Dear design office,

We renovate sewers and build our own machines in our workshop. We need a remote-controlled robot that drives through house connections and small sewers of 150 to 200 mm bore and cuts roots, mortar and other obstacles with a high-pressure water jet. We expect to build ten a year.

The pump stays on the truck and gives 1,500 bar at 40 l/min. The machine must hold still on a wet, slimy pipe floor at full jet. The nozzle must come within 40 mm of the wall all round the pipe, in both pipe sizes. The driver must be able to keep turning the jet one way without ever unwinding it. He also needs to see the cut and the way back, in spray and grit.

Two people lower the machine into a manhole, so please stay under 30 kg and 900 mm. It should travel at 5 m a minute or more. The pipe may be flooded to its crown.

It has to fit what we own:
- water hose for a type M male end, 9/16-18 UNF, with a 60 degree seat
- tether with 48 V, data and video; the machine may draw 220 W
- air line of 4 mm, 4.5 bar
- recovery cable with an 8 mm shackle pin, which may pull 2,000 N straight back

Everything that carries water pressure will be tested at one and a half times the working pressure before a machine leaves us.

Our own fitters do the repairs. Whatever wears on the pipe floor must change on site with ordinary keys, and the electronics must be reachable without taking the drive apart.

This is a premium tool: a machine stuck under a street costs us more than a dear part. We still can't pay for tooling that only a large series would repay.

Kind regards,
Head of workshop, sewer renovation

**Design reasoning**

## What the jet and the pipe ask

At 1,500 bar water leaves at √(2 × 150 MPa / 1,000 kg/m³) = 548 m/s. With 0.667 kg/s the recoil is 365 N. The finished machine weighs 26 kg, or 255 N. With an assumed friction of 0.4 on slime its own weight holds only 102 N, so holding still is the first problem.

The second is room. On 100 mm tyres within a 96 mm wide body, the crown of a 150 mm pipe lies 136 mm above the tyres' lowest line. In a 200 mm pipe it is 190 mm.

## Choices that set the layout

| Question | Chosen | Rejected, and why |
|---|---|---|
| Hold against recoil | Hinged plate, pressed on the crown by a flat air bag | Ballast: 365 / 0.4 = 913 N, or 93 kg. Upright air cylinder: 1,440 N at 4.5 bar needs a 64 mm bore, and only 42 mm is free above the roof's bed in the small pipe |
| Drive | One lengthwise motor, bevel pair, chain to the second axle | Crosswise motor: it is 165 mm long. Rear axle alone: it carries too little of the brace's load |
| Water to the head | Two rotary swivels | Hose loop: it winds up |
| Tilt | Worm | Spur gears: they need a brake in the head |

## Standing still

The bag plate is 43 mm wide and the lower chamber 124 mm long. At 0.45 MPa that gives 2.4 kN, 132 mm from the hinge, or 317 N m. I rate it at 300 N m, which is 1,440 N at the roller 208 mm from the hinge.

The tyres then hold (1,440 + 255) × 0.4 = 678 N, 1.9 times the recoil. The roller turns freely and adds no grip. It stands nearer the front axle, which takes about 80 % of its load. The rear wheels alone would hold only about 170 N, so both axles are driven and braked. If the bag fails at full jet, the recoil drives the machine back toward the manhole; a pressure sensor at the bag must then stop the pump. This need is missed: the sensor's port in the bag and its lead's way through the crowded tunnel have still to be worked out.

Folded, the roller reaches 125 mm above the tyres' lowest line and clears the small pipe's crown by about 12 mm. Its 21 degrees of travel reach the crown of the large pipe.

## Torque, axis by axis

| Axis | Needed | Available |
|---|---|---|
| Travel | 365 N × 0.05 m = 18 N m | 15 N m × 28/14 = 30, rated 29 N m |
| Roll | 2 to 3 N m, seal drag estimated | 4.5 N m × 58/17 = 15 N m |
| Tilt | jet 365 N × 13.3 mm = 5, head 2, seals 9: about 16 N m, the last two estimated | 20 N m rated, 26 peak |

The tilt motor's 2.4 N m times 32 is 77 N m; the rating counts on only 26 % of that through the worm. At peak the worm pushes with 26 N m / 20 mm = 1.3 kN, against 4.9 kN for its thrust bearings. Its lead angle is 4.8 degrees, so it holds without a brake at a friction above 0.08; whether it creeps under the jet's vibration is to be tested.

The jet lies in a plane through the roll axis and puts no torque on it. Each front wheel bears about 650 N of vertical load when braced. In the small pipe its tyre stands on the curve, so the wall also pushes it inward with 650 N × tan 37° = 490 N. The two inward pushes meet in the axle; 6902 bearings carry the rest.

## Water through two turning joints

A straight tube runs above the axles to the roll joint. There a 7 mm stem, open at its end, turns in one seal. That is simple and drags little, but the pressure pushes the stem forward with 38.5 mm² × 150 MPa = 5.8 kN, which the roll bearings take.

At the tilt axis the same layout on a 10 mm pin would push with 11.8 kN against the head's side. There the water enters between two equal seals, so the thrust cancels.

The stem, 6.97 mm over a 4 mm bore, sees 297 MPa at its bore (thick-wall formula). The 12.7 mm tube with its 5 mm bore sees 205 MPa, and 256 MPa at its thread relief. Inside the hull, leaks leave through weep holes, with O-rings between them and the dry rooms.

## Aiming and seeing

The head rolls without end and tilts 25 degrees up and 15 down. At 25 degrees the tip stands 238 sin 25° + 13.3 cos 25° = 113 mm from the roll axis. The worst place is the crown of the 200 mm pipe, 138 mm away, which leaves 25 mm.

A twelve-way slip ring round the water shaft feeds the head. The front camera looks through a sapphire window with a wiper, between six lamps. A second camera looks back.

## Materials and making at ten a year

Moulds and dies would not pay, except one simple tyre mould for 40 wheels a year. Almost everything else comes from bar, plate or sheet, so pockets have round corners and deep holes are straight drillings closed by screw plugs.

| Pieces | Material | Process |
|---|---|---|
| Hull, bearing carriers, wheel discs, brace plate | stainless 316 | turned, milled |
| Covers, hood, clamps | stainless 316 | laser, some bent |
| Water path, fork, cheek caps, gear trunnion, axles, hubs, tow bridle | stainless 17-4PH, condition H1150, at 33 HRC | turned, milled, ground; moving seal tracks hard-chromed |
| Spindle, roll pinion, worm | stainless 420, hardened teeth | turned, toothed, ground |
| Glands, bushes, brace roller, chain keeper | phosphor bronze | turned, milled |
| Head housing, motor bracket, camera carrier | aluminium 6061-T6 | milled |
| Bag plate | spring steel 301 | laser |
| Tyres | NBR | moulded on the disc |
| Chain shoes; chain guide | phenolic laminate; PA12 | milled; printed |

Gearmotors, bevel pair, worm wheel, chain, bearings, seals, slip ring, cameras, orifice and air bag are bought.

## Cables, assembly and repair

Four boards sit in bays behind side covers, each held by four screws. The loom is laced to a guide on the drive motor before the housings slide over it. The nose's leads have 125 mm to spare, so they are plugged in sight and drawn back.

The order is: rear axle housing with motor and axle, the two middle housings, front axle, chain, nose with roll joint, tail, pressure tube, head, boards, brace, wheels. The roll joint must see no pressure on the bench: two M3 screws hold its motor plate until the front housing backs it. A fitter may still test a seal there, so the plate needs screws, yet to be sized, that bear 1.5 × 5.8 = 8.7 kN alone. This need is missed: both screws sit below the roll axis, and above it the plate's ledge is only about 5 mm wide, so a place for upper screws has to be found first.

A wheel comes off with eight M5 screws, and its hub and seal stay. The head comes off after four cap screws. Shims under two belly shoes take up chain wear.

## Check against the brief

| Target | Verdict |
|---|---|
| 150 to 200 mm bore | Met in straight pipe, with 12 mm free over the folded roller in the small one; which bends must the stiff hull pass in your house connections? |
| Under 900 mm, 30 kg | Met: 773 mm over the tow eye, 26 kg |
| 5 m/min | Met: 19.5 rpm × π × 0.1 m = 6.1 m/min |
| Nozzle within 40 mm of the wall | Met: 25 mm at worst |
| Endless turning | Met: roll swivel and slip ring have no stop |
| Hold at full jet | To be tested: 1.9 times at an assumed friction of 0.4 with the bag nearly flat; it loses force as it swells toward the large pipe's crown |
| 1,500 bar, 40 l/min, proof at 2,250 bar | To be tested; with the transfer tube's loss the 1.4 mm orifice needs a flow coefficient of 0.80. The other drillings' losses, the transfer tube's strength at proof and the fatigue life of the crossing bores have still to be worked out |
| 220 W | To be tested: motors, lamps and cameras add up to about 210 W before board losses. Missed at peak: the drivers' limits let travel and roll alone draw (3.7 + 1.67) A × 48 V = 258 W, so the controller must cap the sum before release |
| Hose, tether, air | Hose and air met: 9/16-18 UNF inlet with 60 degree seat, 4 mm port. Tether open: the socket is M16 with ten poles; which plug and wiring has yours? |
| Recovery shackle | Missed for an ordinary shackle: its 8 mm pin fits the 9 mm eye, but its lugs strike the tail's rim. The bridle's eye must stand farther out, by a length to be taken from your shackle. The inner lug must also pass your tether's plug: only 3.5 mm is free between eye and socket |
| 2,000 N tow | Met: 1,000 N on each M4 bridle screw, 114 MPa; the bridle's 11 x 8 mm bar bends with 1,000 N × 15 mm / 117 mm³ = 128 MPa |
| Flooded pipe | To be tested: the hull is filled with air at 0.3 bar and leak-tested |
| View in spray and grit | To be tested |
| Wheels and electronics easy to reach | Met: eight M5 screws free a wheel, four M4 a side cover and four M3 the head cover, all with hex keys |
| Premium cost, no series tooling | Not costed; only the tyre needs a mould |

Weak spots that stay open:
- The front plate meets the pipe wall at about 6 degrees down. The driver rolls the head over and tilts up instead.
- The transfer tube between fork and trunnion has a bore of only 2.8 mm, which costs an estimated 35 bar. With a 3.5 mm bore its ends would have 0.5 mm walls. Without support from outside these would see 609 MPa at 1,500 bar and 914 MPa at proof, over the steel's yield of about 725. The 0.85 mm walls see 340 and 509 MPa. With the water's push on the bore added (Tresca), that makes 734 MPa at proof, just over yield. The seals also press from outside; how far this relieves the walls must be worked out before the proof test, or the tube needs a stronger steel.
- 17-4PH and 420 resist sewage less well than 316. They need rinsing and inspection.
- The 5.8 kN thrust falls on a slim bearing. Its life, and its static load at the proof test's 8.7 kN, must be checked against the maker's ratings, and its life then tested.

The model that follows lacks three changes, which hold up its release: the bag sensor, the stronger plate screws and a tow eye that stands farther out and leaves the shackle room beside the tether's plug. The controller's power cap must be ready by then too. Its list of pieces also names 420 for those of 17-4PH; order them by the table of materials above.

design.py (build123d, millimetres) builds the pieces and their assembly, and ends with product, the parts list, where each made piece names the folder of its shop programs. Its other words: bodies: what moves as one, the first standing still; joins: how the copies of a body hold; joints: a tree, each at 0 in the pose drawn; couples: gears, screws, belts and cables; rolls: how it runs on the floor; cables: drawn only; order: each copy with the way it comes from, and how far; show: about six seconds of the product at work; along: threaded on before the wire is fixed; yearly: how many are made in a year; spec: the ratings, loads, sizes and flows of such a product; drives: what moves each axis; tools: tool points with their payload. Part 1 of 5:

FILE: design.py
"""Water-jet cutting robot for sewer pipes of 150 to 200 mm bore."""

import functools
import math

from build123d import *


X, Y, Z = Vector(1, 0, 0), Vector(0, 1, 0), Vector(0, 0, 1)
SIDES = (-1, 1)
CUT = Mode.SUBTRACT

# ---- Standard sizes
PITCH = {2: 0.4, 2.5: 0.45, 3: 0.5, 4: 0.7, 5: 0.8, 6: 1, 8: 1.25}
TAP_DRILL = {2: 1.6, 2.5: 2.05, 3: 2.5, 4: 3.3, 5: 4.2, 6: 5, 8: 6.8}
CLEARANCE = {2: 2.4, 2.5: 2.9, 3: 3.4, 4: 4.5, 5: 5.5}
CAP_HEAD = {2: (3.8, 1.5), 2.5: (4.5, 2), 3: (5.5, 2.5), 4: (7, 3), 5: (8.5, 4)}  # ISO 4762: head, key
COUNTERBORE = {3: 6, 4: 7.5, 5: 9.5}
SUNK_HEAD = {3: (6.72, 2), 4: (8.96, 2.5)}  # ISO 10642: head, key
FINE, EXTRA_FINE = 1.5, 1  # pitches of the fittings' and of the glands' threads
GROOVE = {1: (1.35, 0.75), 1.5: (2.1, 1.15), 2: (2.6, 1.5)}  # O-ring cord: groove width, depth
POINT = 1 / math.tan(math.radians(59))  # a drill's cone, per mm of radius
LEAD_IN, EDGE_BREAK = 0.4, 0.3
SHIM = 0.2  # as drawn; each is chosen to set its bearings
BONDED = 0.02  # play of a seat that takes retaining compound
TEMPERED, TEETH_HRC = 33, 55
TIGHT, SNUG = 0.02, 0.008  # interference of pins, bushes and the needle cup (N6); of ball bearings (k5, M6)

# ---- Axes. Heights on the carriage and the head count from the roll axis.
AXIS_Z = 52.5
AXLE_X, AXLE_Z = 126, -2.5
TILT_X = -309
HINGE_X, HINGE_Z, BRACE_OPEN = 132, 51.5, 1.8
TILT_RANGE, BRACE_RANGE, WIPER_SWEEP = [-15, 25], [0, 21], 67

# ---- Carriage
HALF, CROWN, SHOULDER, KNEE, BELLY, SHOULDER_CHAMFER = 48, 49.5, 39.8, -33.5, -49, 0.8
NOSE_X, MID_L, TAIL_X = -186, 70, 180
NOSE_L, NOSE_R, NOSE_ANGLE = 72, 46.7, 16
TAIL_L, TAIL_R, TAIL_ANGLE = 33, 53, 38
BAR_R = 63  # nose and tail are turned to this before their flanks are milled
TUNNEL = (-21.5, 21.5, -43, 36, 12)  # y0, y1, z0, z1, corner
MID_TUNNEL, MID_FLOOR_R = (*TUNNEL[:2], -35.5, *TUNNEL[3:]), 4.9  # its lower corners leave room for the chain to sag
NOSE_ROOM = (-33, 33, *TUNNEL[2:4], 26)  # the seat of the motor plate
GEAR_ROOM, PINION_POCKET, PINION_POCKET_L = (65.6, 35), (34, 18, 5), 30
SEAL_LAND = 2.5  # from an opening to the middle of its O-ring
TOP_SCREWS = [(s * 38, 38) for s in SIDES]
LOW_SCREWS = [(s * 30, -36.5) for s in SIDES]
NOSE_SCREWS = [(s * 40, -23.5) for s in SIDES]
JOINT_SCREWS = TOP_SCREWS + LOW_SCREWS
JOINT_DOWELS = [(s * 29.5, 28.5) for s in SIDES]
DOWEL_SLOT, DOWEL_DEPTH = (4.6, 4.06, 2), 5.5  # the far dowel of a seam slips into a slot, so that their distance may stray
WELL_X, WELL_Y = 50, 32.5  # wheel well: half length, floor
WELL_RELIEF = (-51.5, 51.5, -27, 24, 3.3)
NOSE_NOTCH = (-56, -45, -31.2, -15.8, 3.3)
SCREW_REBATE, REBATE_Y = (-WELL_X, WELL_X, -60, -28.8, 3.3), 24.5
ROOF_STEP, ROOF_STEP_Y = (-15, WELL_X, 43, 60, 3.3), 25
BED_Y, BED_Z = 35.5, 41.5
LUG_X, LUG_Y, LUG_CHAMFER = 5, 8, 2  # hinge lug of the brace
FILL_X, FILL_D, FILL_Z, FILL_SLOT = -30, 19, 44, (-30, -9, -4, 4, 3.3)
RELIEF_AT = (-19, -39.5, -36)
DRAIN_PLUG_AT, DRAIN_PLUG_Z, SPOT_FACE = {-1: (-7.4, -22.5), 1: (62.5, -22.5)}, -44.4, 10.4
BAY_X, BAY_Z, BAY_Y = 33.6, -3, 26  # middle and floor of a board bay
BAY = (51, 45, 12)
BAY_WINDOW = (-13, 13, 10.5, 21.5, 3.9)  # about the bay's middle; the loom's plugs pass it
COVER, COVER_T, COVER_GAP = (64, 57.5, 4.75), 3.42, 0.15
COVER_SCREWS = [(a * 27.25, b * 24) for a in SIDES for b in SIDES]
LAMP_AT, LAMP_D, LAMP_LENS = (16.8, 15), 13.5, 7
HATCH_X, HATCH, HATCH_Z, HATCH_HEAD_Z = 26, (44, 64, 4.9), -41, -42.5
HATCH_HOLE, HATCH_HOLE_Z = (26, 40, 6.5), -29  # opens under the chain
HATCH_SCREWS = [(a * 16.5, b * 22) for a in SIDES for b in SIDES]
BOARD, BOARD_T, BOARD_LIFT = (48, 42, 11), 1.6, 3
BOARD_NOTCH = (-10, 10, 12.5, 30, 2)
BOARD_SCREWS = [(-19, 0), (19, 0), (0, -16)]
THERMAL_PAD, POWER_PADS, HEAD_PAD = (14, 12, 3.5), [(-10, -13), (10, -13)], (1, 3)  # behind the 12 V converter and the tilt driver, squeezed between board and wall
LOOM_PITCH, LOOM_PEG_Y = 2.5, 4.85  # Molex Nano-Fit

# ---- Tail face
TAIL_ROOM_L, TAIL_FLOOR = 12, 25
TAIL_RECESS = (-31, 31, -42, 42.5, 12)
SOCKET_AT, AIR_AT, REAR_CAMERA_AT = (5, -3.5), (-15.5, 3), (0, -28)
INLET_D, INLET_RING, INLET_AF, INLET_HEXAGON, INLET_L, INLET_TURN = 20, 2.55, 19, (14, 21), 33.5, 7.5
HOSE_THREAD, HOSE_PITCH, HOSE_THREAD_L, HOSE_SEAT = 9 / 16 * 25.4, 25.4 / 18, 10, 8.6  # type M, 9/16-18 UNF with a seat of 60 degrees
INLET_SCREWS, INLET_PLATE_T = [(s * 22, 0) for s in SIDES], 4.76
BRIDLE_AT, BRIDLE, BRIDLE_SCREW = (24, -6), (41, 11, 8), 15
BRIDLE_EYE, BRIDLE_EYE_Z = (9, 17), 12.5  # hole and outside; it stands clear of the tail's rim

# ---- Travel drive
TYRE_D, DISC_D, WHEEL_IN, WHEEL_OUT = 100, 78, 33.5, 47.5
WHEEL_PCD, WHEEL_HOLE, WHEEL_SEAT = 38, 24, 42.3
HUB_D, HUB_OUT, HUB_SQUARE, WASHER_T = 48, 40, 9.5, 2.5
SQUARE_PLAY = 0.14  # comes off the axle's square, so that the taper alone centres the hub
HUB_TAPER, HUB_TAPER_Y, HUB_IN, HUB_RING = (14.8, 13.7), (25, 36), 25.2, 30.5  # 1 in 10: it bears the wheel's bending, and the square beyond it the torque
RIB_D, RIB = 82, (38, 43)  # keys the tyre
AXLE_D, JOURNAL_D, AXLE_SHOULDER, AXLE_END = 17, 15, 17.5, 39.5
KEY = (5, 28, 3)  # DIN 6885: section, length, depth in the shaft
AXLE_BEARING, AXLE_SEAL = (15, 28, 7), (20, 28, 6)  # the seal runs on the hub's neck
CARRIER_D, CARRIER_FLANGE, CARRIER_Y, CARRIER_PCD, CARRIER_RING = 35, 50, 30, 42.6, 26.5
CROSS_BAR, CROSS_BAR_HALF, BAR_SHOULDER = (-56, -30), 18, (-8, 26)  # carries the drive motor and the pinion's bearings
DRIVE_PILOT, DRIVE_PCD, DRIVE_SHAFT, DRIVE_SHAFT_L, DRIVE_SCREW_SUNK, PILOT_H = 28, 35, 10, 26, 4.2, 1.5
DRIVE_KEY, DRIVE_BARRELS = (3, 22, 1.8), [(42, 70), (35, 70), (32, 25)]  # DIN 6885
BEVEL_MODULE, BEVEL_TEETH, BEVEL_FACE, BEVEL_CROWN = 2, (14, 28), 10, 29.6
BEVEL_BACKS, BEVEL_RIM = (29.5, 19.3), 36.6  # from the apex; the gear's rim reaches round its bearing carrier
NEEDLES, PINION_BEARING = (20, 26, 12), (17, 26, 5)  # HK2012 takes the teeth's load, 6803 their thrust
PINION_SHOULDER = -CROSS_BAR[0] - PILOT_H - SHIM - PINION_BEARING[2]
NEEDLE_LIP = (22, 2)  # bore and thickness; a spacer keeps the cup against it
NEEDLES_AT = NEEDLE_LIP[1] - CROSS_BAR[1]
CHAIN_PITCH, CHAIN_LINKS, CHAIN_Y, SPROCKET_TEETH, HUB_SPLIT = 8, 84, 16.5, 21, 3
CHAIN_PLATE, CHAIN_PIN = 7.1, (2.3, 8.2)  # ISO 606 05B-1; the clip of the connecting link lies inboard
GUIDE_X, GUIDE, GUIDE_RAMP = (-101, 68), (8, 20.3, 17.7, 20.6), (6, 1.5)  # y0, y1, z0, z1 of the rail between the chain's upper run and the leads under it
GUIDE_RIBS, GUIDE_RIB, SADDLE = ((-69, -61), (2, 16), (53, 67)), (8, 12, 3, 18.6), (-20.3, 12, 3, 18.6)  # the first rib is a saddle that carries the duct
DUCT_X, DUCT_AT, DUCT, DUCT_SLIT = (-140, -61), (-15.3, 21.2), (8.4, 11), 3.4  # takes the nose's leads over the front axle; its slit faces the wall
# The chain's take-up: shims lift the front shoe by up to 11 between the two noses of the keeper, and the rear shoe by 6; that takes up 1 % of the chain, its limit of wear.
SHOE, SHOE_H, SHOE_CROWN, SHOE_SHIM = (-7.5, 7.5, -3, 19.5), 6.8, 2, 1.21
KEEPER_NOSE, KEEPER_NOSE_R, KEEPER_FOOT, KEEPER_Y = 22, 5, -25.6, (12.5, 17.3)  # each way from the shoe; the inner faces of noses and bridge
KEEPER_BRIDGE, KEEPER_STEP, KEEPER_SCREWS = (-14, -7), -16, [(x, -10.5) for x in (-51, -39, -27)]
SHOE_SCREWS, SHOE_SEAT = [(0, 1), (0, 8)], 4.8
GUARD_Y, GUARD_Z, GUARD_END, GUARD_T = (-19, -8), (13.4, 27.2), 11, 1.21  # keeps the cables off the bevel gear
GUARD_SCREWS = [(-13.5, 16.1), (-13.5, 21.8)]
SPROCKET_R = CHAIN_PITCH / 2 / math.sin(math.pi / SPROCKET_TEETH)
AXLE_TURN = {-1: 11 * 360 / SPROCKET_TEETH, 1: 14.5 * 360 / SPROCKET_TEETH}  # each axle stands on a tooth of the chain

# ---- Roll joint; x counts from the nose's rear face
ROLL_BEARING, ROLL_BEARING_X, ROLL_SEAL = (50, 65, 7), (-61, -43), (65, 80, 8)
SPINDLE_FRONT, SPINDLE_BORE, SPINDLE_NECK, SPINDLE_SHOULDER, SPINDLE_THREAD = -72.5, 36, 43, 54.5, -28
SPINDLE_RING = 40  # bore of the O-ring on its face
ROLL_MODULE, ROLL_TEETH, ROLL_GEAR_X = 0.8, (17, 58), (-17, -7)
ROLL_MOTOR_ANGLE, ROLL_PILOT, ROLL_PCD, ROLL_SHAFT = 8, 12, 20, 6
ROLL_CENTRES = ROLL_MODULE * sum(ROLL_TEETH) / 2
ROLL_MOTOR_AT = (-ROLL_CENTRES * math.sin(math.radians(ROLL_MOTOR_ANGLE)), -ROLL_CENTRES * math.cos(math.radians(ROLL_MOTOR_ANGLE)))
PINION_X, PINION_W, PINION_HUB, PINION_BORE = -6.3, 11, (11.4, 6), (ROLL_SHAFT, 18.9)
PINION_JOURNALS, PINION_SET, PINION_BUSH_L = ((10, 4.3), (6, 4.7)), 13, 4  # one on each side of the teeth, so that the gearhead takes no side load
PINION_BRACKET, PINION_GAP, PINION_SCREW_PCD, PINION_SCREW_SEAT = (32, 11, 21.6), (16.4, 17.6), 24, 14.5
RING_NUT_D, RING_NUT_L, RING_NUT_PCD = 61, 7, 55.5
MOTOR_PLATE_T = 6
MOTOR_PLATE_SCREWS = [(s * 25.5, -28) for s in SIDES]
MOTOR_PLATE_DOWELS = [(s * 27.3, 0) for s in SIDES]
INDEX_AT, INDEX_R, TORQUE_PIN_AT = (-13, 16.4), 20.2, (13.5, 0)
SLIP_RING_X, SLIP_RING_D, SLIP_RING_L, SLIP_RING_BORE, SLIP_COLLAR = -7, 33, 31, 12.7, 6
SLIP_SOCKET_AT, SLIP_SOCKET, SLIP_SLOT = (-14.3, 0), (6.8, 10), 8.4

# ---- Water path
WATER_BORE, TRUNNION_BORE, CHEEK_BORE, CROSS_HOLE, WEEP_HOLE = 5, 4.4, 4.2, 4, 3
SEAT_SLOPE, CONE_SLOPE = (1 / math.tan(math.radians(a / 2)) for a in (60, 58))  # a cone of 58 degrees bears on one line of a seat of 60
CONE_TIP, SEAT_MOUTH, PORT_NOSE = 6.2, 7.2, 1.2
PORT_THREAD, PORT_RUN_OUT = {12: 14, 14: 16}, 2.5  # cone ports: depth of each fine thread, plain bore under it
PORT_MOUTH = (12.9, 4)  # inside the hull an O-ring closes each port, and a weep hole leads from its seat to the outside
PLUG_THREAD, PLUG_PITCH, PLUG_CORE, PLUG_TIP, PLUG_KEY = 6, 0.75, 5.2, 4.6, 3  # screw plugs with a cone close the cross drillings
PLUG_DEPTHS, FORK_PLUG, FORK_PLUG_SLOT = (5.3, 6.5), (8, 13, 0.2), (1, 0.6)  # of the thread and of the seat's mouth; the fork's plug: thread, length, how far it is sunk
RISER_HEAD, RISER_SUNK, RISER_RING = (7.5, 2.9), 4.5, 1.6  # the one plug inside the hull has a head with an O-ring
TUBE_D, TUBE_Z, INLET_X, TUBE_AF, TUBE_FLATS = 12.7, 25.5, 192, 11, (30, 40)
BACK_UP, U_CUP, SEAL_LEAD_IN = 1.2, 2.8, (0.55, 1.5)  # widths of the two rings of a swivel seal, and the taper that enters them
# The roll swivel lies in line: a stem that is open at its end turns in one seal. x counts from the nose's rear face.
# A ground pilot aims the shaft, and the gland's head centres the block. The stem is a slender quill in one short land: 0.1 of run-out loads that with 30 N.
SHAFT_BORE, SHAFT_STEM, SHAFT_END, SHAFT_PILOT, SHAFT_AF, SHAFT_SEAT_L = 4, 7, 24.5, (14, 5), 12, 12  # the seat bears the slip ring
ROLL_BLOCK, ROLL_BLOCK_HALF, ROLL_BOSS = (0, 35, -16, 35), 9, (51.5, 16)  # x0, x1, z0, z1; end and underside of the tube's boss
ROLL_WINGS, ROLL_BLOCK_SCREWS = (19.5, 6.3, 12.8), [(a * 15, b * 8.5) for a in SIDES for b in SIDES]
ROLL_GLAND, ROLL_GLAND_HEAD, ROLL_GLAND_RING, ROLL_GLAND_PCD = (14, 9), (20, 5), 17.4, 14.6  # thread and its depth
GLAND_LAND, GLAND_RELIEF = 5, 7.3
ROLL_CUP, ROLL_CUP_X, LEAK_ROOM_X, LEAK_HOLE, ROLL_RISER_X, ROLL_CHAMBER = 11, 18.5, 15, (2.5, 11.5), 28.5, (7.6, 25)
DRAINS = [(13.6, 0), (35.5, TUBE_Z), (26, -11.3)]  # from the leak room, the tube's seat and the riser's plug into the far wheel well
DRAIN_THREAD, DRAIN_SEAT, DRAIN_TUBE, DRAIN_GAP, DRAIN_RING = (10, 6), 7.5, 7, 0.2, 6.6  # each screw stops on its own shoulder, clear of the block
# The tilt swivel: a pin with a cross hole between two like seals, so that the pressure gives no thrust. y counts from the middle of the head.
TILT_PIN, TILT_PIN_Y, TILT_CUP, TILT_CUP_Y, LANTERN_W = 10, (-9, 19), 14, -6, 5
LANTERN_HOLES, LANTERN_GROOVE, BLOCK_GROOVE = (6, 3.2), (3.4, 1.2), 17  # a groove inside the ring and one round it: the way is as wide at every angle
TILT_GLAND, TILT_GLAND_Y, TILT_GLAND_SLOT = (16, 6.5), 10, (2, 1.5)  # thread and its depth, the shoulder that it stops on
TILT_BLOCK, TILT_BLOCK_Y, TILT_BLOCK_CHAMFER = (-25, 13, -14, 24.5), (-9, 18), 2  # x0, x1, z0, z1
TILT_BLOCK_SCREWS, TILT_BLOCK_SEAT = [(-13, 16), (7, 18)], 30.5  # tightened once the block has centred itself on the pin
TILT_PORT_Y = TILT_CUP_Y + BACK_UP + U_CUP + LANTERN_W / 2
# A transfer tube floats between cheek and trunnion, with an O-ring and a back-up ring at each end: no size of the clamp bears on its seals.
TRANSFER, TRANSFER_L, TRANSFER_COLLAR, TRANSFER_BACK_UP, TRANSFER_SEAT = (2.8, 4.5), 6.6, 2, 0.8, (6, 3.5)  # bore and ends; each of its two sockets
TRANSFER_LEAD_IN = (0.18, 0.5)  # 20 degrees, from under the O-ring's bore; its edges are polished round

# ---- Fork and head; x counts from the tilt axis
FORK_R, FLANGE_X, FLANGE_T, FLANGE_PCD = 46.4, 41, 9.5, 56
FLANGE_BACK = FLANGE_X + FLANGE_T
FLANGE_SEAM, FLANGE_SCREW_SUNK = (0.5, 0.15), 6.2  # the seam is a cove: radius and depth
PILOT_L, WATER_BOSS, FORK_WEEP_Z = 3, (20, 21), -6.1
FORK_RIB, FORK_RIB_HALF, FORK_RIB_R, WATER_WAY_X = 6.5, 8.5, 4.9, 43  # a rib between the cheeks holds the drillings for water and wires
WIRE_WAY, WIRE_WAY_X, WIRE_WAY_R, WIRE_WAY_RISE = 4.8, 37.3, 13, 19  # slants from the near cheek to inside the pilot, so the O-ring's land is whole
WIRE_MOUTH, WIRE_MOUTH_W = (42, 48), 5  # along the drilling: a slot in the pilot gives the drill a wall to start on
TILT_STOPS = [((-31, 19), 2.5), ((14, -33), 1.55)]  # pins in the flange, and how far they stand out
CHEEK_Y, CHEEK_Z, CAP_SCREW_Y, CLAMP_GAP = 36, 26.3, 40.7, 0.1
CHEEK_HOLE_Y, WIRE_HOLE, WIRE_SEAT, WIRE_SEAT_X = 41.2, 4.5, 5.5, (-3, 13.5)  # the connector's seat runs from the trunnion into the cheek
WIRE_SOCKET, WIRE_SOCKET_RINGS = (5.4, 10, 3), (4.9, 8.5)  # outside, length and nose; one O-ring lies in each half of the seat
CAP_L, CAP_SEAT, CAP_SCREW_Z, CAP_NOTCH, CAP_CHAMFER = 15.5, 10.5, 12.5, 10.4, 2.5
HEX_AF, HEX_D, TRUNNION_D = 13, 14.4, 16
HEAD_FRONT, HEAD_REAR, FRONT_T, REAR_T = -137, 26, 9, 3
HEAD_HALF, HEAD_TOP, HEAD_BOTTOM, HEAD_CHAMFERS = 35.5, 29, -42, (9.5, 2.5)
DECK, DECK_Z, DECK_CHAMFER = (-104, -30), -4.2, 10
HEAD_SLOPE = ((8, HEAD_TOP), (HEAD_REAR, 22))
SIDE_Y, SIDE_FRONT, SIDE_BOTTOM, SIDE_CORNER, SIDE_CHAMFER = 27, -28, -29, 4, 0.5
SIDE_SCREWS, SIDE_DOWEL = [(-24.3, 19.3), (-24.3, -9.5), (22, 17.5)], (-19.2, 24)
SIDE_SLOT, SIDE_SLOT_DEPTH = (3.6, 3.06, 1.5), 6.5  # the spigot centres a side plate, so its dowel lies in a slot toward it
EAR = [(21.5, HEAD_TOP), (24.3, 33.5), (21, 39.5), (23.2, 39.5), (26.5, 33.5), (HEAD_REAR, HEAD_TOP)]
CHAMBER_D, CHAMBER_Y, SPIGOT_L = 44, 11, 1.2
BUSH_D, BUSH_FLANGE, BUSH_SUNK = 22, 27, 1.1
SLOT_HALF, SLOT_Z, SLOT_END = 9.5, -14.5, 18
WORM_MODULE, WORM_D, WHEEL_TEETH, WHEEL_W, WHEEL_D, WORM_Y, WORM_L = 1.25, 15, 32, 10, 43, -16.5, 22
WHEEL_BACKLASH, ROLL_BACKLASH = 0.04, 0.08
WORM_Z = -(WORM_D + WORM_MODULE * WHEEL_TEETH) / 2
WORM_LEAD = math.pi * WORM_MODULE
WORM_BEARING, WORM_SHOULDER, WORM_THRUST, WORM_THRUST_X = (10, 19, 5), 12.5, (8, 16, 5), 18  # two 6800 slide on the worm; two F8-16M of 4.9 kN take its 1.3 kN of thrust
WORM_NOSE, WORM_SET_X, WORM_BORE, WORM_TAIL = -38, -34.5, (4, 11.5), 22.6
WORM_CAP_X = WORM_THRUST_X + WORM_THRUST[2] + SHIM
SENSOR, SENSOR_AT, SENSOR_T, TILT_MAGNET, TILT_MAGNET_R = (6, 12, 2.9), (15.5, 1.2), 3.5, (6, 3), 14  # it reads the tilt from a magnet in the worm wheel
WIRE_EXIT_Y, WIRE_LOOP_Y, WIRE_BORE, WIRE_HOLE_AT = -24.6, -23.9, 7, (-21.8, -15)
TILT_MOTOR_X, TILT_PCD, TILT_PILOT, BRACKET_T, BRACKET_ARM = -40, 17, 12, 3, (-16, 11.5, -22, -12)
BRACKET_NECK, BRACKET_SPIGOT, BRACKET_BORES = (13, 8), (11, 13), ((9.8, 7.5), 8.6)  # the spigot's seat is bored in line with the worm's bearings
BRACKET_SCREWS, TILT_BARRELS = [(-36, 0.5), (-36, 7.5)], [(22, 30), (21.6, 25), (18, 5)]
HEAD_ROOM, HEAD_CEILING = (-115, -31, -28, 28, 8), -12
HEAD_COVER, HEAD_COVER_T = (-123.5, -22.5, -32.2, 32.2, 3.3), 2.66
HEAD_COVER_SCREWS = [(x, s * 28) for x in (-119.3, -26.7) for s in SIDES]
HEAD_BOARD_AT, HEAD_BOARD, HEAD_BOARD_SCREWS = (-75, 12), (58, 30, 2), [(-25.5, 11.5), (25.5, -11.5)]
HEAD_PLUGS = {"slip ring": (-12.2, -11.5), "lamps": (-24.8, -11.5), "tilt": (5, -11), "sensor": (17.2, -11.5), "wiper": (-11, 7.3), "camera": (-11, -3.5)}  # on that board
FACE_ROOM, FACE_ROOM_L, CARRIER_T = (-31, 31, -37.5, -6.5, 11), 8, 3
CARRIER_SCREWS, LAMP_LEAD_AT = [(-21, -22), (8, -10.3), (8, -33.7)], (-14.2, -22)
REAR_TOP, REAR_SCREWS = -15, [(-29, -35.5), (29, -35.5), (-2, -21)]
FRONT_SCREWS = [(s * 24, z) for s in SIDES for z in (1.5, 20)]
CORNER_SCREWS, CORNER_NOTCH = [(s * 32.3, -38.2) for s in SIDES], 3.4
TEST_PORT, TEST_PORT_SUNK, FRONT_CHAMFER = (-34.2, -23.6), 0.6, 0.5
HOOD_T, HOOD_RADII, HOOD_GAP, HOOD_TAB, HOOD_TAB_R = 1.21, (1.21, 2.5), 0.5, 3.5, 2.5
HOOD_SCREWS = [(x, s * 32) for x in (-100, -33.7) for s in SIDES]
CAMERA_Z, WINDOW_D, WINDOW_RING, WINDOW_T, CAMERA_D, CAMERA_PCD = -22, 16, 19.5, 3, 19, 15.4
LEDS, LED_WINDOW = [(-15.3, -10.6), (-26.7, -14), (-26.7, -30), (-15.3, -33.4), (26.7, -14), (15.3, -10.6)], 6
LIGHT_PIPE = (1, 4, 11.2)  # its face, shoulder and inner end, behind the front face
WIPER_AT, WIPER_ANGLE, WIPER_STOPS, STOP_COLLAR = (19.3, -27), 47, [(4, -1.2), (4, -39.2)], (3.2, 5.5, 2)
ARM_L, ARM_W, ARM_H, ARM_EYE, ARM_GAP, ARM_PINS, ARM_CHAMFER = 32, 7, 6.8, 3.8, 1.2, (12, 26), 2
WIPER_SHAFT, WIPER_TANG, WIPER_PCD, BLADE, BLADE_T = 7, (6.4, 4.6), 13, (7.5, 30, 4), 1.5
LIP_T, LIP_PRESS = 0.5, 0.4  # the blade's lip, and how far the window bends it back
LANCE_Z, LANCE_D, LANCE_HOLE, LANCE_FRONT, NUT_X, NUT_AF = 13.3, 18.5, 22.5, -164, -173.5, 17
NOZZLE_TIP, NOZZLE_L, NOZZLE_D, NOZZLE_FLATS, NOZZLE_AF, STEM_THREAD = -238, 49, 19, (14, 23), 17, 14
ORIFICE_L, ORIFICE_THREAD, ORIFICE_TIP, LANCE_FLATS = 12, 8, 5.8, (98, 110)  # the flats lie under the hood

# ---- Brace; x and z count from its hinge
BRACE_FRONT, BRACE_REAR, BRACE_TOP, BRACE_SKIRT, BRACE_HEEL = -197, 9.5, 8.4, -8.3, -5
BRACE_HALF, BRACE_FLAT, BRACE_EDGE = 30, 18, -2.5
BRACE_CHANNEL, BRACE_ROOF, CHANNEL_R = (24, 17.5), -0.5, 6.5
CHANNEL_END, HEEL_X, BAG_END, BAG_PORT = -5, -24, -22, -130
ROLLER_AT, ROLLER_D, ROLLER_L, ROLLER_LUG, BRACE_TIP, PIN_D = (-208, 4.3), 19.5, 23, 17.5, -214.5, 6
BAG, BAG_FLAP, BAG_PLATE_T = (-62, 62, -27.5, 27.5, 5), 0.4, 2.28
BAG_WALL, BAG_ROOM = 1.5, 1  # the lower chamber lies nearly empty
BAG_STEM, BAG_FITTING, BAG_FLANGE, BAG_RING = (16, -13), (10, 12), (14, 1), 2.5  # a push-in cartridge, plugged on above the roof and then sunk in
BAG_CLAMP_X, BAG_CLAMP, BAG_BORE = -15.3, (7.6, 18, 2), 6
BAG_SCREWS = [(BAG_CLAMP_X, s * 4.5) for s in SIDES]
STRIP, STRIP_Y, STRIP_SCREWS = (120, 7.6, 2), 31.5, (-54, -14, 14, 54)


# ---- Sketches and features that the pieces share

def rounded(u0, u1, v0, v1, r=0):
    with BuildSketch(mode=Mode.PRIVATE) as sketch:
        with Locations(((u0 + u1) / 2, (v0 + v1) / 2)):
            RectangleRounded(u1 - u0, v1 - v0, r) if r else Rectangle(u1 - u0, v1 - v0)
    return sketch.sketch


def about(size, u=0, v=0):
    return (u - size[0] / 2, u + size[0] / 2, v - size[1] / 2, v + size[1] / 2, size[2])


def radial_slot(size, at):
    """A dowel's slot, which points at the origin."""
    return Pos(*at) * Rot(0, 0, math.degrees(math.atan2(at[1], at[0]))) * rounded(*about(size))


def grown(box, by):
    return (box[0] - by, box[1] + by, box[2] - by, box[3] + by, box[4] + by)


def outline(points):
    """A face through the points; one given as (u, v, "arc") lies on an arc between its neighbours."""
    with BuildSketch(mode=Mode.PRIVATE) as sketch:
        with BuildLine():
            for k, p in enumerate(points):
                q = points[(k + 1) % len(points)]
                if len(p) == 3:
                    ThreePointArc(points[k - 1], p[:2], q)
                elif len(q) == 2:
                    Line(p, q)
        make_face()
    return sketch.sketch


def disc(d, u=0, v=0):
    with BuildSketch(mode=Mode.PRIVATE) as sketch:
        with Locations((u, v)):
            Circle(d / 2)
    return sketch.sketch


def hexagon(af, u=0, corner=0, turn=30):
    with BuildSketch(mode=Mode.PRIVATE) as sketch:
        with Locations((u, 0)):
            RegularPolygon(af / 2, 6, major_radius=False, rotation=turn)
        if corner:
            fillet(sketch.vertices(), corner)
    return sketch.sketch


def along_x(sketch, x0, x1, mode=Mode.ADD):
    extrude(Plane.YZ.offset(x0) * sketch, amount=abs(x1 - x0), dir=X * (x1 - x0), mode=mode)


def along_y(sketch, y0, y1, mode=Mode.ADD):
    extrude(Plane.XZ.offset(-y0) * sketch, amount=abs(y1 - y0), dir=Y * (y1 - y0), mode=mode)


def along_z(sketch, z0, z1, mode=Mode.ADD):
    extrude(Plane.XY.offset(z0) * sketch, amount=abs(z1 - z0), dir=Z * (z1 - z0), mode=mode)


def turned(profile, mode=Mode.ADD):
    """A profile of (radius, z), revolved about Z."""
    revolve(Plane.XZ * outline(profile), Axis.Z, mode=mode)


def turned_x(profile, mode=Mode.ADD):
    revolve(outline([(p[1], p[0]) for p in profile]), Axis.X, mode=mode)


def sleeve(bore, d, z0, z1, edge=0):
    """The profile of a plain ring, with its edges chamfered."""
    a, b = bore / 2, d / 2
    if not edge:
        return [(a, z0), (b, z0), (b, z1), (a, z1)]
    outside = [(b - edge, z0), (b, z0 + edge), (b, z1 - edge), (b - edge, z1)]
    return outside + ([(a + edge, z1), (a, z1 - edge), (a, z0 + edge), (a + edge, z0)] if bore else [(0, z1), (0, z0)])


def groove(r, z, width, depth):
    """Profile points of a groove, toward rising z; a negative depth lies in a bore."""
    return [(r, z - width / 2), (r - depth, z - width / 2), (r - depth, z + width / 2), (r, z + width / 2)]


def circle(pcd, count, start=0, centre=(0, 0)):
    angles = [math.radians(start + 360 * k / count) for k in range(count)]
    return [(centre[0] + pcd / 2 * math.cos(a), centre[1] + pcd / 2 * math.sin(a)) for a in angles]


def shifted(points, u, v):
    return [(a + u, b + v) for a, b in points]


def seat(at, way):
    """The place whose z points along way."""
    return Location(Plane(at, x_dir=Y if abs(way.X) > 0.9 else X, z_dir=way))


def on_x(x, points, way):
    return [seat((x, y, z), X * way) for y, z in points]


def on_y(y, points, way):
    return [seat((x, y, z), Y * way) for x, z in points]


def on_z(z, points, way=1):
    return [seat((x, y, z), Z * way) for x, y in points]


def sink(places, steps):
    """Holes of one form: steps are (diameter, depth) down from each place."""
    with BuildPart(mode=Mode.PRIVATE) as tool:
        points = [(d / 2, -depth) for d, depth in steps]
        turned([(0, points[0][1]), *points, *([(0, points[-1][1])] if points[-1][0] else [])])
    with Locations(*places):
        add(tool.part, mode=CUT)


def tip(d, depth):
    return [(d, depth), (0, depth + d / 2 * POINT)]


def drilled(places, d, depth):
    sink(places, [(d, 0), *tip(d, depth)])


def bored(places, d, depth):
    sink(places, [(d, 0), (d, depth)])


def dowelled(places, d, depth, tight=0):
    sink(places, [(d - tight + 2 * LEAD_IN, 0), (d - tight, LEAD_IN), (d - tight, depth), (d - 0.2, depth), *tip(d - 0.2, depth + 0.7)])


def dowel_seats(x, way):
    """The side of a seam that slips onto its dowels: a hole locates it, and a slot toward that hole clocks it."""
    hole, slot = on_x(x, JOINT_DOWELS, way)
    dowelled([hole], 4, DOWEL_DEPTH)
    with BuildPart(mode=Mode.PRIVATE) as tool:
        with BuildSketch() as sketch:
            RectangleRounded(*DOWEL_SLOT)
        extrude(amount=-DOWEL_DEPTH)
        extrude(offset(sketch.sketch, LEAD_IN, mode=Mode.PRIVATE), amount=-LEAD_IN, taper=45)
    with Locations(slot):
        add(tool.part, mode=CUT)


def tapped(places, m, depth):
    sink(places, [(m, 0), (m, depth), (TAP_DRILL[m], depth), *tip(TAP_DRILL[m], depth + 2 * PITCH[m])])


def countersunk(places, m, depth):
    head = SUNK_HEAD[m][0]
    sink(places, [(head, 0), (CLEARANCE[m], (head - CLEARANCE[m]) / 2), (CLEARANCE[m], depth)])


def counterbored(places, m, above, depth):
    """The places are the faces that the heads bear on."""
    sink(places, [(COUNTERBORE[m], -above), (COUNTERBORE[m], 0), (CLEARANCE[m], 0), (CLEARANCE[m], depth)])


def cone_seat(mouth, depth, bore):
    """The steps of a seat of 60 degrees whose mouth lies at depth."""
    return [(mouth, depth), (bore, depth + (mouth - bore) / 2 * SEAT_SLOPE)]


def seat_depth(m):
    return PORT_THREAD[m] + PORT_RUN_OUT + (m - FINE - SEAT_MOUTH) / 2 * POINT


def port_seat(m):
    """How deep in its port a cone's tip lies."""
    return cone_seat(SEAT_MOUTH, seat_depth(m), CONE_TIP)[1][1]


def port(places, m, depth, sealed=False):
    """A high-pressure port: fine thread, cone seat, and the passage on to depth."""
    core, length, (d, deep) = m - FINE, PORT_THREAD[m], PORT_MOUTH
    mouth = [(d + 2 * LEAD_IN, 0), (d, LEAD_IN), (d, deep), (m, deep)] if sealed else [(m, 0)]
    sink(places, [*mouth, (m, length), (core, length), (core, length + PORT_RUN_OUT), *cone_seat(SEAT_MOUTH, seat_depth(m), WATER_BORE), *tip(WATER_BORE, depth)])


def plugged(places, d, depth, sunk=0):
    """A drilling with the thread and the cone seat of its plug, sunk under a bore if the plug has a head."""
    (thread, mouth), head = (sunk + h for h in PLUG_DEPTHS), RISER_HEAD[0]
    top = [(head + 2 * LEAD_IN, 0), (head, LEAD_IN), (head, sunk)] * (sunk > 0)
    sink(places, [*top, (PLUG_THREAD, sunk), (PLUG_THREAD, thread), (PLUG_CORE, thread), *cone_seat(PLUG_CORE, mouth, d), *tip(d, depth)])


def socket_steps(d, depth, above=0):
    """The steps of a flat-bottomed bore that an O-ring enters."""
    return [(d + 0.6, -above)] * (above > 0) + [(d + 0.6, 0), (d, 0.3), (d, depth)]


def cone_end(m, z, way, short=PORT_MOUTH[1], relief=GROOVE[2][0]):
    """Profile points of the end that seats in a port, from the rim of its tip at z toward way. Its thread ends short of the port's face, in a relief."""
    nose, end = m / 2 - 1.1, port_seat(m) - short
    rise = (nose - CONE_TIP / 2) * CONE_SLOPE
    points = [(CONE_TIP / 2, 0), (nose, rise), (nose, rise + PORT_NOSE), (m / 2, rise + PORT_NOSE + 1.1)]
    points += [(m / 2, end), (nose, end), (nose, end + relief)] if relief else []
    return [(r, z + way * h) for r, h in points]


def lead_in(d, z, way, taper=SEAL_LEAD_IN):
    """Profile points of the taper that opens a seal, from the shaft's end at z toward way."""
    return [(d / 2 - taper[0], z), (d / 2, z + way * taper[1])]


def spanner_flats(af, z0, z1):
    for s in SIDES:
        along_y(rounded(*sorted((s * af / 2, s * af)), z0, z1), -af, af, CUT)


def screwed_port(places, sunk, depth):
    """Takes a button screw on its O-ring; the places are the faces that the heads bear on."""
    ring = GROOVE[1][1]
    sink(places, [(SPOT_FACE, -sunk), (SPOT_FACE, 0), (7.6, 0), (7.6, ring), (5, ring), (5, 7.2), (TAP_DRILL[5], 7.2), *tip(TAP_DRILL[5], depth)])


def seal_groove(box, cord, land=SEAL_LAND):
    with BuildSketch(mode=Mode.PRIVATE) as sketch:
        add(rounded(*grown(box, land + GROOVE[cord][0] / 2)))
        add(rounded(*grown(box, land - GROOVE[cord][0] / 2)), mode=CUT)
    return sketch.sketch


def seal_seat(cord):
    """How far the middle of a squeezed O-ring lies under the face."""
    return GROOVE[cord][1] / 2


def involute(angle):
    return math.tan(angle) - angle


def gear_outline(module, teeth, backlash):
    """Involute teeth of 20 degrees, one on +x."""
    pitch, alpha = module * teeth / 2, math.radians(20)
    base, top, root = pitch * math.cos(alpha), pitch + module, pitch - 1.25 * module
    half = lambda r: (math.pi * module / 2 - backlash) / (2 * pitch) + involute(alpha) - involute(math.acos(min(base / r, 1)))
    low, points = max(base, root), []
    for k in range(teeth):
        at = lambda r, s: (r * math.cos(2 * math.pi * k / teeth + s * half(r)), r * math.sin(2 * math.pi * k / teeth + s * half(r)))
        flank = lambda s: [at(root, s)] * (low > root) + [at(low, s), (*at((low + top) / 2, s), "arc"), at(top, s)]
        points += flank(-1) + flank(1)[::-1]
    return outline(points)


def hull():
    with BuildSketch(mode=Mode.PRIVATE) as sketch:
        add(outline([(HALF, KNEE), (HALF, SHOULDER), (0, CROWN, "arc"), (-HALF, SHOULDER), (-HALF, KNEE), (0, BELLY, "arc")]))
        chamfer(sketch.vertices().group_by(Axis.Y)[-1], SHOULDER_CHAMFER)
    return sketch.sketch


def head_outline():
    top, low = HEAD_CHAMFERS
    side = [(HEAD_HALF - low, HEAD_BOTTOM), (HEAD_HALF, HEAD_BOTTOM + low), (HEAD_HALF, HEAD_TOP - top), (HEAD_HALF - top, HEAD_TOP)]
    return outline(side + [(-y, z) for y, z in side[::-1]])


# ---- Carriage

@functools.cache
def nose_blank():
    seal, bearing = ROLL_SEAL[1] / 2, (ROLL_BEARING[1] - SNUG) / 2
    front, rear = ROLL_BEARING_X[0] + ROLL_BEARING[2], ROLL_BEARING_X[1]
    floor = -NOSE_L + ROLL_SEAL[2] + 1
    with BuildPart() as blank:
        turned_x([(NOSE_R, -NOSE_L), (BAR_R, -NOSE_L + (BAR_R - NOSE_R) / math.tan(math.radians(NOSE_ANGLE))), (BAR_R, 0), (bearing, 0),
                  (bearing, rear), (bearing - 2, rear), (bearing - 2, front), (bearing, front), (bearing, floor + 1.5), (bearing + 1.5, floor),
                  (seal, floor), (seal, -NOSE_L + 0.8), (seal + 0.8, -NOSE_L)])
    return blank.part


def make_nose():
    with BuildPart() as nose:
        add(nose_blank())
        along_x(hull(), -NOSE_L, 0, Mode.INTERSECT)
        along_x(rounded(*NOSE_ROOM), 0, -MOTOR_PLATE_T, CUT)
        along_x(disc(GEAR_ROOM[0]), 0, -GEAR_ROOM[1], CUT)
        along_x(Pos(*ROLL_MOTOR_AT) * Rot(0, 0, -ROLL_MOTOR_ANGLE) * rounded(*about(PINION_POCKET)), 0, -PINION_POCKET_L, CUT)
        tapped(on_x(-MOTOR_PLATE_T, MOTOR_PLATE_SCREWS, 1), 3, 7)
        along_x(seal_groove(NOSE_ROOM, 2), 0, -GROOVE[2][1], CUT)
        tapped(on_x(0, TOP_SCREWS + NOSE_SCREWS, 1), 5, 11.5)
    return nose.part


def axle_housing(x0, x1):
    """Wheel wells, screw rebates and the seats of the bearing carriers, about the axle."""
    along_x(hull(), x0, x1)
    for s in SIDES:
        along_y(rounded(-WELL_X, WELL_X, -60, 60), s * WELL_Y, s * HALF, CUT)
        along_y(rounded(*WELL_RELIEF), s * WELL_Y, s * HALF, CUT)
        along_y(rounded(*SCREW_REBATE), s * REBATE_Y, s * HALF, CUT)
        sunk = WELL_Y - CARRIER_Y
        sink(on_y(s * WELL_Y, [(0, AXLE_Z)], s), [(CARRIER_FLANGE + 0.2, 0), (CARRIER_FLANGE + 0.2, sunk), (CARRIER_D + 1.2, sunk), (CARRIER_D, sunk + 0.6), (CARRIER_D, 12)])
        tapped(on_y(s * CARRIER_Y, circle(CARRIER_PCD, 4, 45, (0, AXLE_Z)), s), 3, 4.5)


def make_front_axle_housing():
    x0, x1 = NOSE_X + AXLE_X, AXLE_X - MID_L
    with BuildPart() as housing:
        axle_housing(x0, x1)
        along_x(rounded(*TUNNEL), x0, x1, CUT)
        for s in SIDES:
            along_y(rounded(*NOSE_NOTCH), s * WELL_Y, s * HALF, CUT)
            along_y(rounded(*ROOF_STEP), s * ROOF_STEP_Y, s * HALF, CUT)
        bored(on_x(x0, TOP_SCREWS + NOSE_SCREWS, -1), CLEARANCE[5], 10)
        bored(on_x(x1, JOINT_SCREWS, 1), CLEARANCE[5], x1 - WELL_X)
        dowel_seats(x1, 1)
        m, deep = DRAIN_THREAD
        sink(on_y(WELL_Y, shifted(DRAINS, x0, 0), 1), [(m, 0), (m, deep), (m - EXTRA_FINE, deep), (m - EXTRA_FINE, DRAIN_SEAT), (DRAIN_TUBE + 0.2, DRAIN_SEAT), (DRAIN_TUBE + 0.2, 13)])
        dowelled(on_x(x0, MOTOR_PLATE_DOWELS, -1), 4, 5, TIGHT)
        along_z(disc(FILL_D, FILL_X), FILL_Z, CROWN + 1, CUT)
        along_z(rounded(*FILL_SLOT), FILL_Z, CROWN + 1, CUT)
        bored(on_z(FILL_Z, [(FILL_X, 0)]), 8, FILL_Z - TUNNEL[3] + 1)
    return housing.part


def bar_window(s):
    """The way over (1) or under (-1) the cross bar, for chain, tube and cables."""
    with BuildSketch(mode=Mode.PRIVATE) as window:
        add(rounded(*TUNNEL))
        add(rounded(-HALF, HALF, *sorted((AXLE_Z + s * CROSS_BAR_HALF, s * 60))), mode=Mode.INTERSECT)
        add(rounded(-HALF, BAR_SHOULDER[0], 0, BAR_SHOULDER[1]), mode=CUT)
        edge = AXLE_Z + s * CROSS_BAR_HALF
        fillet(window.vertices().filter_by(lambda v: abs(v.Y - edge) < 0.01 or abs(v.Y - BAR_SHOULDER[1]) < 0.01 and v.X < BAR_SHOULDER[0] - 1), 3.3)
    return window.sketch

def make_rear_axle_housing():
    x0, x1 = MID_L - AXLE_X, TAIL_X - AXLE_X
    lug, top = HINGE_X - AXLE_X, HINGE_Z + LUG_X
    with BuildPart() as housing:
        axle_housing(x0, x1)
        along_x(rounded(*TUNNEL), CROSS_BAR[1], x1, CUT)
        for s in SIDES:
            along_x(bar_window(s), *CROSS_BAR, CUT)
        bar, ball, deep = CROSS_BAR[1] - CROSS_BAR[0], PINION_BEARING[1] - SNUG, -CROSS_BAR[0] - PINION_SHOULDER
        sink(on_x(CROSS_BAR[0], [(0, AXLE_Z)], -1), [(DRIVE_PILOT + 2 * LEAD_IN, 0), (DRIVE_PILOT, LEAD_IN), (DRIVE_PILOT, PILOT_H + SHIM / 2), (ball, PILOT_H + SHIM / 2), (ball, deep),
                                                     (NEEDLES[1] - TIGHT, deep), (NEEDLES[1] - TIGHT, bar - NEEDLE_LIP[1]), (NEEDLE_LIP[0], bar - NEEDLE_LIP[1]), (NEEDLE_LIP[0], bar)])
        counterbored(on_x(CROSS_BAR[1] - DRIVE_SCREW_SUNK, circle(DRIVE_PCD, 4, 45, (0, AXLE_Z)), 1), 4, DRIVE_SCREW_SUNK, bar)
        tapped(on_x(CROSS_BAR[1], GUARD_SCREWS, 1), 3, 6)
        along_x(rounded(-BED_Y, BED_Y, BED_Z, 60), x0, WELL_X, CUT)
        along_y(outline([(lug - LUG_X, BED_Z), (lug + LUG_X, BED_Z), (lug + LUG_X, top - LUG_CHAMFER), (lug + LUG_X - LUG_CHAMFER, top),
                         (lug - LUG_X + LUG_CHAMFER, top), (lug - LUG_X, top - LUG_CHAMFER)]), -LUG_Y, LUG_Y)
        bored(on_y(-LUG_Y, [(lug, HINGE_Z)], -1), PIN_D - TIGHT, 2 * LUG_Y)
        for x, way in ((x0, -1), (x1, 1)):
            bored(on_x(x, JOINT_SCREWS, way), CLEARANCE[5], abs(x) - WELL_X)
            dowelled(on_x(x, JOINT_DOWELS, way), 4, 5, TIGHT)
    return housing.part


def hatch_x(end):
    return HATCH_X - MID_L * (end < 0)


def mid_housing(end):
    """Two board bays, the belly hatch and the bed of the air bag; end is -1 before the middle seam and 1 behind it."""
    bay, face = (end * BAY_X, BAY_Z), HALF - COVER_T
    along_x(hull(), 0, end * MID_L)
    along_x(rounded(*MID_TUNNEL) + rounded(*MID_TUNNEL[:3], 0, MID_FLOOR_R), 0, end * MID_L, CUT)
    along_x(rounded(-BED_Y, BED_Y, BED_Z, 60), 0, end * MID_L, CUT)
    for s in SIDES:
        along_y(rounded(*grown(about(COVER, *bay), COVER_GAP)), s * face, s * HALF, CUT)
        along_y(rounded(*about(BAY, *bay)), s * BAY_Y, s * face, CUT)
        along_y(seal_groove(about(BAY, *bay), 2), s * face, s * (face - GROOVE[2][1]), CUT)
        along_y(Pos(*bay) * rounded(*BAY_WINDOW), s * BAY_Y, s * 15, CUT)
        tapped(on_y(s * face, shifted(COVER_SCREWS, *bay), s), 4, 6)
        bored(on_y(s * BAY_Y, shifted(BOARD_SCREWS, *bay), s), 2.5, BAY_Y - TUNNEL[1] + 0.5)
        tapped(on_z(BED_Z, [(x, s * STRIP_Y) for x in STRIP_SCREWS if x * end > 0]), 3, 4.5)
    hatch = about(HATCH_HOLE, hatch_x(end))
    along_z(rounded(*about(HATCH, hatch_x(end))), HATCH_Z, BELLY - 1, CUT)
    along_z(rounded(*hatch), HATCH_Z, HATCH_HOLE_Z, CUT)
    along_z(seal_groove(hatch, 1.5), HATCH_Z, HATCH_Z + GROOVE[1.5][1], CUT)
    tapped(on_z(HATCH_Z, shifted(HATCH_SCREWS, hatch_x(end), 0), -1), 3, 5.5)
    screwed_port(on_z(DRAIN_PLUG_Z, [DRAIN_PLUG_AT[end]], -1), DRAIN_PLUG_Z - BELLY, 15)
    front, rear = sorted((0, end * MID_L))
    dowelled(on_x(front, JOINT_DOWELS, -1), 4, 5, TIGHT)
    dowel_seats(rear, 1)
    along_x(seal_groove(TUNNEL, 2), end * MID_L, end * (MID_L - GROOVE[2][1]), CUT)


def make_front_mid_housing():
    with BuildPart() as housing:
        mid_housing(-1)
        along_x(seal_groove(TUNNEL, 2), 0, -GROOVE[2][1], CUT)
        bored(on_x(0, JOINT_SCREWS, 1), CLEARANCE[5], MID_L)
        countersunk(on_y(BAY_Y, KEEPER_SCREWS, 1), 4, BAY_Y - TUNNEL[1])
        sink([seat(RELIEF_AT, -Z)], [(6.5, -8), (6.5, 0), (5, 0), (5, 7), (TAP_DRILL[5], 7), (TAP_DRILL[5], 13)])
    return housing.part


def make_rear_mid_housing():
    with BuildPart() as housing:
        mid_housing(1)
        tapped(on_x(0, JOINT_SCREWS, -1), 5, 15.5)
        tapped(on_x(MID_L, JOINT_SCREWS, 1), 5, 11.5)
        sink(on_z(BED_Z, [BAG_STEM]), [(BAG_FITTING[0] + 2 * LEAD_IN, 0), (BAG_FITTING[0], LEAD_IN), (BAG_FITTING[0], BAG_FITTING[1] + 0.5)])
    return housing.part


@functools.cache
def tail_blank():
    with BuildPart() as blank:
        turned_x([(0, 0), (BAR_R, 0), (BAR_R, TAIL_L - (BAR_R - TAIL_R) / math.tan(math.radians(TAIL_ANGLE))), (TAIL_R, TAIL_L), (0, TAIL_L)])
    return blank.part


def bridle_screws():
    return [(BRIDLE_AT[0], BRIDLE_AT[1] + s * BRIDLE_SCREW) for s in SIDES]


def make_tail():
    wall = TAIL_FLOOR - TAIL_ROOM_L
    with BuildPart() as tail:
        add(tail_blank())
        along_x(hull(), 0, TAIL_L, Mode.INTERSECT)
        along_x(rounded(*TUNNEL), 0, TAIL_ROOM_L, CUT)
        along_x(seal_groove(TUNNEL, 2), 0, GROOVE[2][1], CUT)
        along_x(rounded(*TAIL_RECESS), TAIL_FLOOR, TAIL_L, CUT)
        tapped(on_x(0, JOINT_SCREWS, -1), 5, 9.5)
        dowel_seats(0, -1)
        sink(on_x(TAIL_FLOOR, [(0, TUBE_Z)], 1), [(INLET_D + 1.2, 0), (INLET_D, 0.6), (INLET_D, wall)])
        for at, m in ((SOCKET_AT, 16), (AIR_AT, 8), (REAR_CAMERA_AT, 20)):
            bored(on_x(TAIL_FLOOR, [at], 1), m, wall)
        tapped(on_x(TAIL_FLOOR, shifted(INLET_SCREWS, 0, TUBE_Z), 1), 4, 6.5)
        tapped(on_x(TAIL_FLOOR, bridle_screws(), 1), 4, 9.5)
    return tail.part


def make_side_cover():
    with BuildPart() as cover:
        along_z(rounded(*about(COVER)), 0, COVER_T)
        countersunk(on_z(COVER_T, COVER_SCREWS), 4, COVER_T)
    return cover.part


def make_lamp_cover():
    with BuildPart() as cover:
        add(make_side_cover())
        sink(on_z(COVER_T, [LAMP_AT]), [(LAMP_D, 0), (LAMP_D, 1.8), (11, 1.8), (11, COVER_T)])
    return cover.part


def make_lamp_ring():
    r, lens = LAMP_D / 2 - 0.04, LAMP_LENS / 2
    with BuildPart() as ring:
        turned([(lens + 0.5, 0), (r - 0.2, 0), (r, -0.2), (r, -1.8), (5.45, -1.8), (5.45, -4), (4.25, -4), (4.25, -1), (lens, -1), (lens, -0.5)])
    return ring.part


def make_lamp_window():
    with BuildPart() as window:
        turned(sleeve(0, 8.4, -4, -1))
    return window.part


def make_belly_hatch():
    with BuildPart() as hatch:
        along_x(hull(), -HATCH[0] / 2, HATCH[0] / 2)
        along_z(rounded(*grown(about(HATCH), -COVER_GAP)), HATCH_Z, BELLY - 1, Mode.INTERSECT)
        counterbored(on_z(HATCH_HEAD_Z, HATCH_SCREWS, -1), 3, 6, HATCH_Z - HATCH_HEAD_Z)
        tapped(on_z(HATCH_Z, SHOE_SCREWS), 3, 4.8)
    return hatch.part


def make_tow_bridle():
    (length, width, height), (hole, eye) = BRIDLE, BRIDLE_EYE
    with BuildPart() as bridle:
        along_z(rounded(*about((width, length, 3))), 0, height)
        along_x(outline([(eye / 2, 0), (eye / 2, BRIDLE_EYE_Z), (0, BRIDLE_EYE_Z + eye / 2, "arc"), (-eye / 2, BRIDLE_EYE_Z), (-eye / 2, 0)]), -width / 2, width / 2)
        for s in SIDES:
            sink(on_x(s * width / 2, [(0, BRIDLE_EYE_Z)], s), [(hole + 2, 0), (hole, 1), (hole, width / 2)])
        countersunk(on_z(height, [(0, s * BRIDLE_SCREW) for s in SIDES]), 4, height)
    return bridle.part


def make_inlet_plate():
    """Its hole of twelve points keys the inlet's hexagon; turned over, it takes the angles between."""
    with BuildPart() as plate:
        with BuildSketch() as sketch:
            Circle(16)
            RectangleRounded(2 * INLET_SCREWS[1][0] + 11, 12, 5)
            fillet(sketch.vertices().filter_by(lambda v: 10 < abs(v.X) < 16), 3)
            for turn in (0, 30):
                add(hexagon(INLET_AF + 0.2, turn=INLET_TURN + turn), mode=CUT)
        extrude(amount=INLET_PLATE_T)
        bored(on_z(INLET_PLATE_T, INLET_SCREWS), CLEARANCE[4], INLET_PLATE_T)
    return plate.part


# ---- Travel drive; z runs along the axle, from the middle of the carriage

def taper_r(z):
    (big, small), (root, end) = HUB_TAPER, HUB_TAPER_Y
    return (big + (small - big) * (z - root) / (end - root)) / 2


def make_axle():
    journal, (root, end), tip_r = (JOURNAL_D + SNUG) / 2, HUB_TAPER_Y, HUB_TAPER[1] / 2
    half = [(AXLE_D / 2, AXLE_SHOULDER - LEAD_IN), (AXLE_D / 2 - LEAD_IN, AXLE_SHOULDER), (journal, AXLE_SHOULDER), (journal, AXLE_SHOULDER + AXLE_BEARING[2]),
            (taper_r(root), root), (tip_r, end), (tip_r, AXLE_END - LEAD_IN), (tip_r - LEAD_IN, AXLE_END), (0, AXLE_END)]
    with BuildPart() as axle:
        turned([(r, -z) for r, z in half[::-1]] + half)
        for s in SIDES:
            with BuildSketch(mode=Mode.PRIVATE) as flats:
                Circle(AXLE_D / 2)
                Rectangle(HUB_SQUARE - SQUARE_PLAY, HUB_SQUARE - SQUARE_PLAY, mode=CUT)
            along_z(flats.sketch, s * end, s * AXLE_END, CUT)
            tapped(on_z(s * AXLE_END, [(0, 0)], s), 5, 11)
        along_y(key_outline(), AXLE_D / 2 - KEY[2], AXLE_D, CUT)
    return axle.part


def key_outline(key=KEY):
    with BuildSketch(mode=Mode.PRIVATE) as sketch:
        SlotOverall(key[1], key[0], rotation=90)
    return sketch.sketch


def keyed_bore(z0, z1):
    along_z(disc(AXLE_D + 0.03), z0, z1, CUT)
    along_z(rounded(-KEY[0] / 2 - 0.015, KEY[0] / 2 + 0.015, 0, AXLE_D / 2 + 2.3), z0, z1, CUT)


def make_needle_spacer():
    with BuildPart() as spacer:
        turned(sleeve(NEEDLE_LIP[0], NEEDLES[1] - 0.1, 0, PINION_SHOULDER - NEEDLES_AT - NEEDLES[2] - 0.1))
    return spacer.part


def make_axle_spacer():
    with BuildPart() as spacer:
        turned([(8.9, -HUB_SPLIT), (12.6, -HUB_SPLIT), (13, -HUB_SPLIT + LEAD_IN), (13, AXLE_SHOULDER - 1), (12.6, AXLE_SHOULDER - 0.6), (9.6, AXLE_SHOULDER - 0.6),
                (9.6, AXLE_SHOULDER), (8.55, AXLE_SHOULDER), (8.55, -HUB_SPLIT + 0.35)])
        along_z(rounded(-2.6, 2.6, 0, AXLE_D / 2 + 2.3), -HUB_SPLIT, AXLE_SHOULDER, CUT)
    return spacer.part


def make_chain_guide():
    """Stands on the drive motor, and takes the loom before the housings slide over it."""
    (x0, x1), (y0, y1, z0, z1), (run, drop), (bore, d) = GUIDE_X, GUIDE, GUIDE_RAMP, DUCT
    with BuildPart() as guide:
        along_y(outline([(x0, z0), (x1, z0), (x1, z1 - drop), (x1 - run, z1), (x0 + run, z1), (x0, z1 - drop)]), y0, y1)
        for span, box, (barrel, _) in zip(GUIDE_RIBS, (SADDLE, GUIDE_RIB, GUIDE_RIB), (DRIVE_BARRELS[1], DRIVE_BARRELS[0], DRIVE_BARRELS[0])):
            along_x(rounded(*box) - disc(barrel + 0.1, 0, AXLE_Z), *span)
        along_x(disc(d, *DUCT_AT), *DUCT_X)
        along_x(disc(bore, *DUCT_AT) + Pos(*DUCT_AT) * rounded(-d, 0, -DUCT_SLIT / 2, DUCT_SLIT / 2), *DUCT_X, CUT)
    return guide.part


def make_chain_keeper():
    """Holds the lower run down on each side of the front shoe."""
    r, (under, top), (nose_y, bridge_y), wall = KEEPER_NOSE_R, KEEPER_BRIDGE, KEEPER_Y, TUNNEL[1]
    end, inner, low = KEEPER_NOSE + r, KEEPER_NOSE - r, KEEPER_FOOT + r
    with BuildPart() as keeper:
        with BuildSketch(mode=Mode.PRIVATE) as side:
            add(outline([(-end, top), (-end, low), (-KEEPER_NOSE, KEEPER_FOOT, "arc"), (-inner, low), (-inner, under),
                         (inner, under), (inner, low), (KEEPER_NOSE, KEEPER_FOOT, "arc"), (end, low), (end, top)]))
            fillet(side.vertices().filter_by(lambda v: abs(v.Y - under) < 0.01), 3.3)
        along_y(side.sketch, nose_y, wall)
        along_y(rounded(-end, end, KEEPER_STEP, top), nose_y, bridge_y, CUT)
        bored(on_y(wall, shifted(KEEPER_SCREWS, -hatch_x(-1), 0), 1), 4, wall - bridge_y)
    return keeper.part


def make_chain_shoe():
    x0, x1, y0, y1 = SHOE
    with BuildPart() as shoe:
        along_y(outline([(x0, 0), (x1, 0), (x1, SHOE_H - SHOE_CROWN), (0, SHOE_H, "arc"), (x0, SHOE_H - SHOE_CROWN)]), y0, y1)
        counterbored(on_z(SHOE_SEAT, SHOE_SCREWS), 3, SHOE_H - SHOE_SEAT, SHOE_SEAT)
    return shoe.part


def make_shoe_shim():
    with BuildPart() as shim:
        along_z(rounded(*SHOE, 1), 0, SHOE_SHIM)
        bored(on_z(SHOE_SHIM, SHOE_SCREWS), CLEARANCE[3], SHOE_SHIM)
    return shim.part
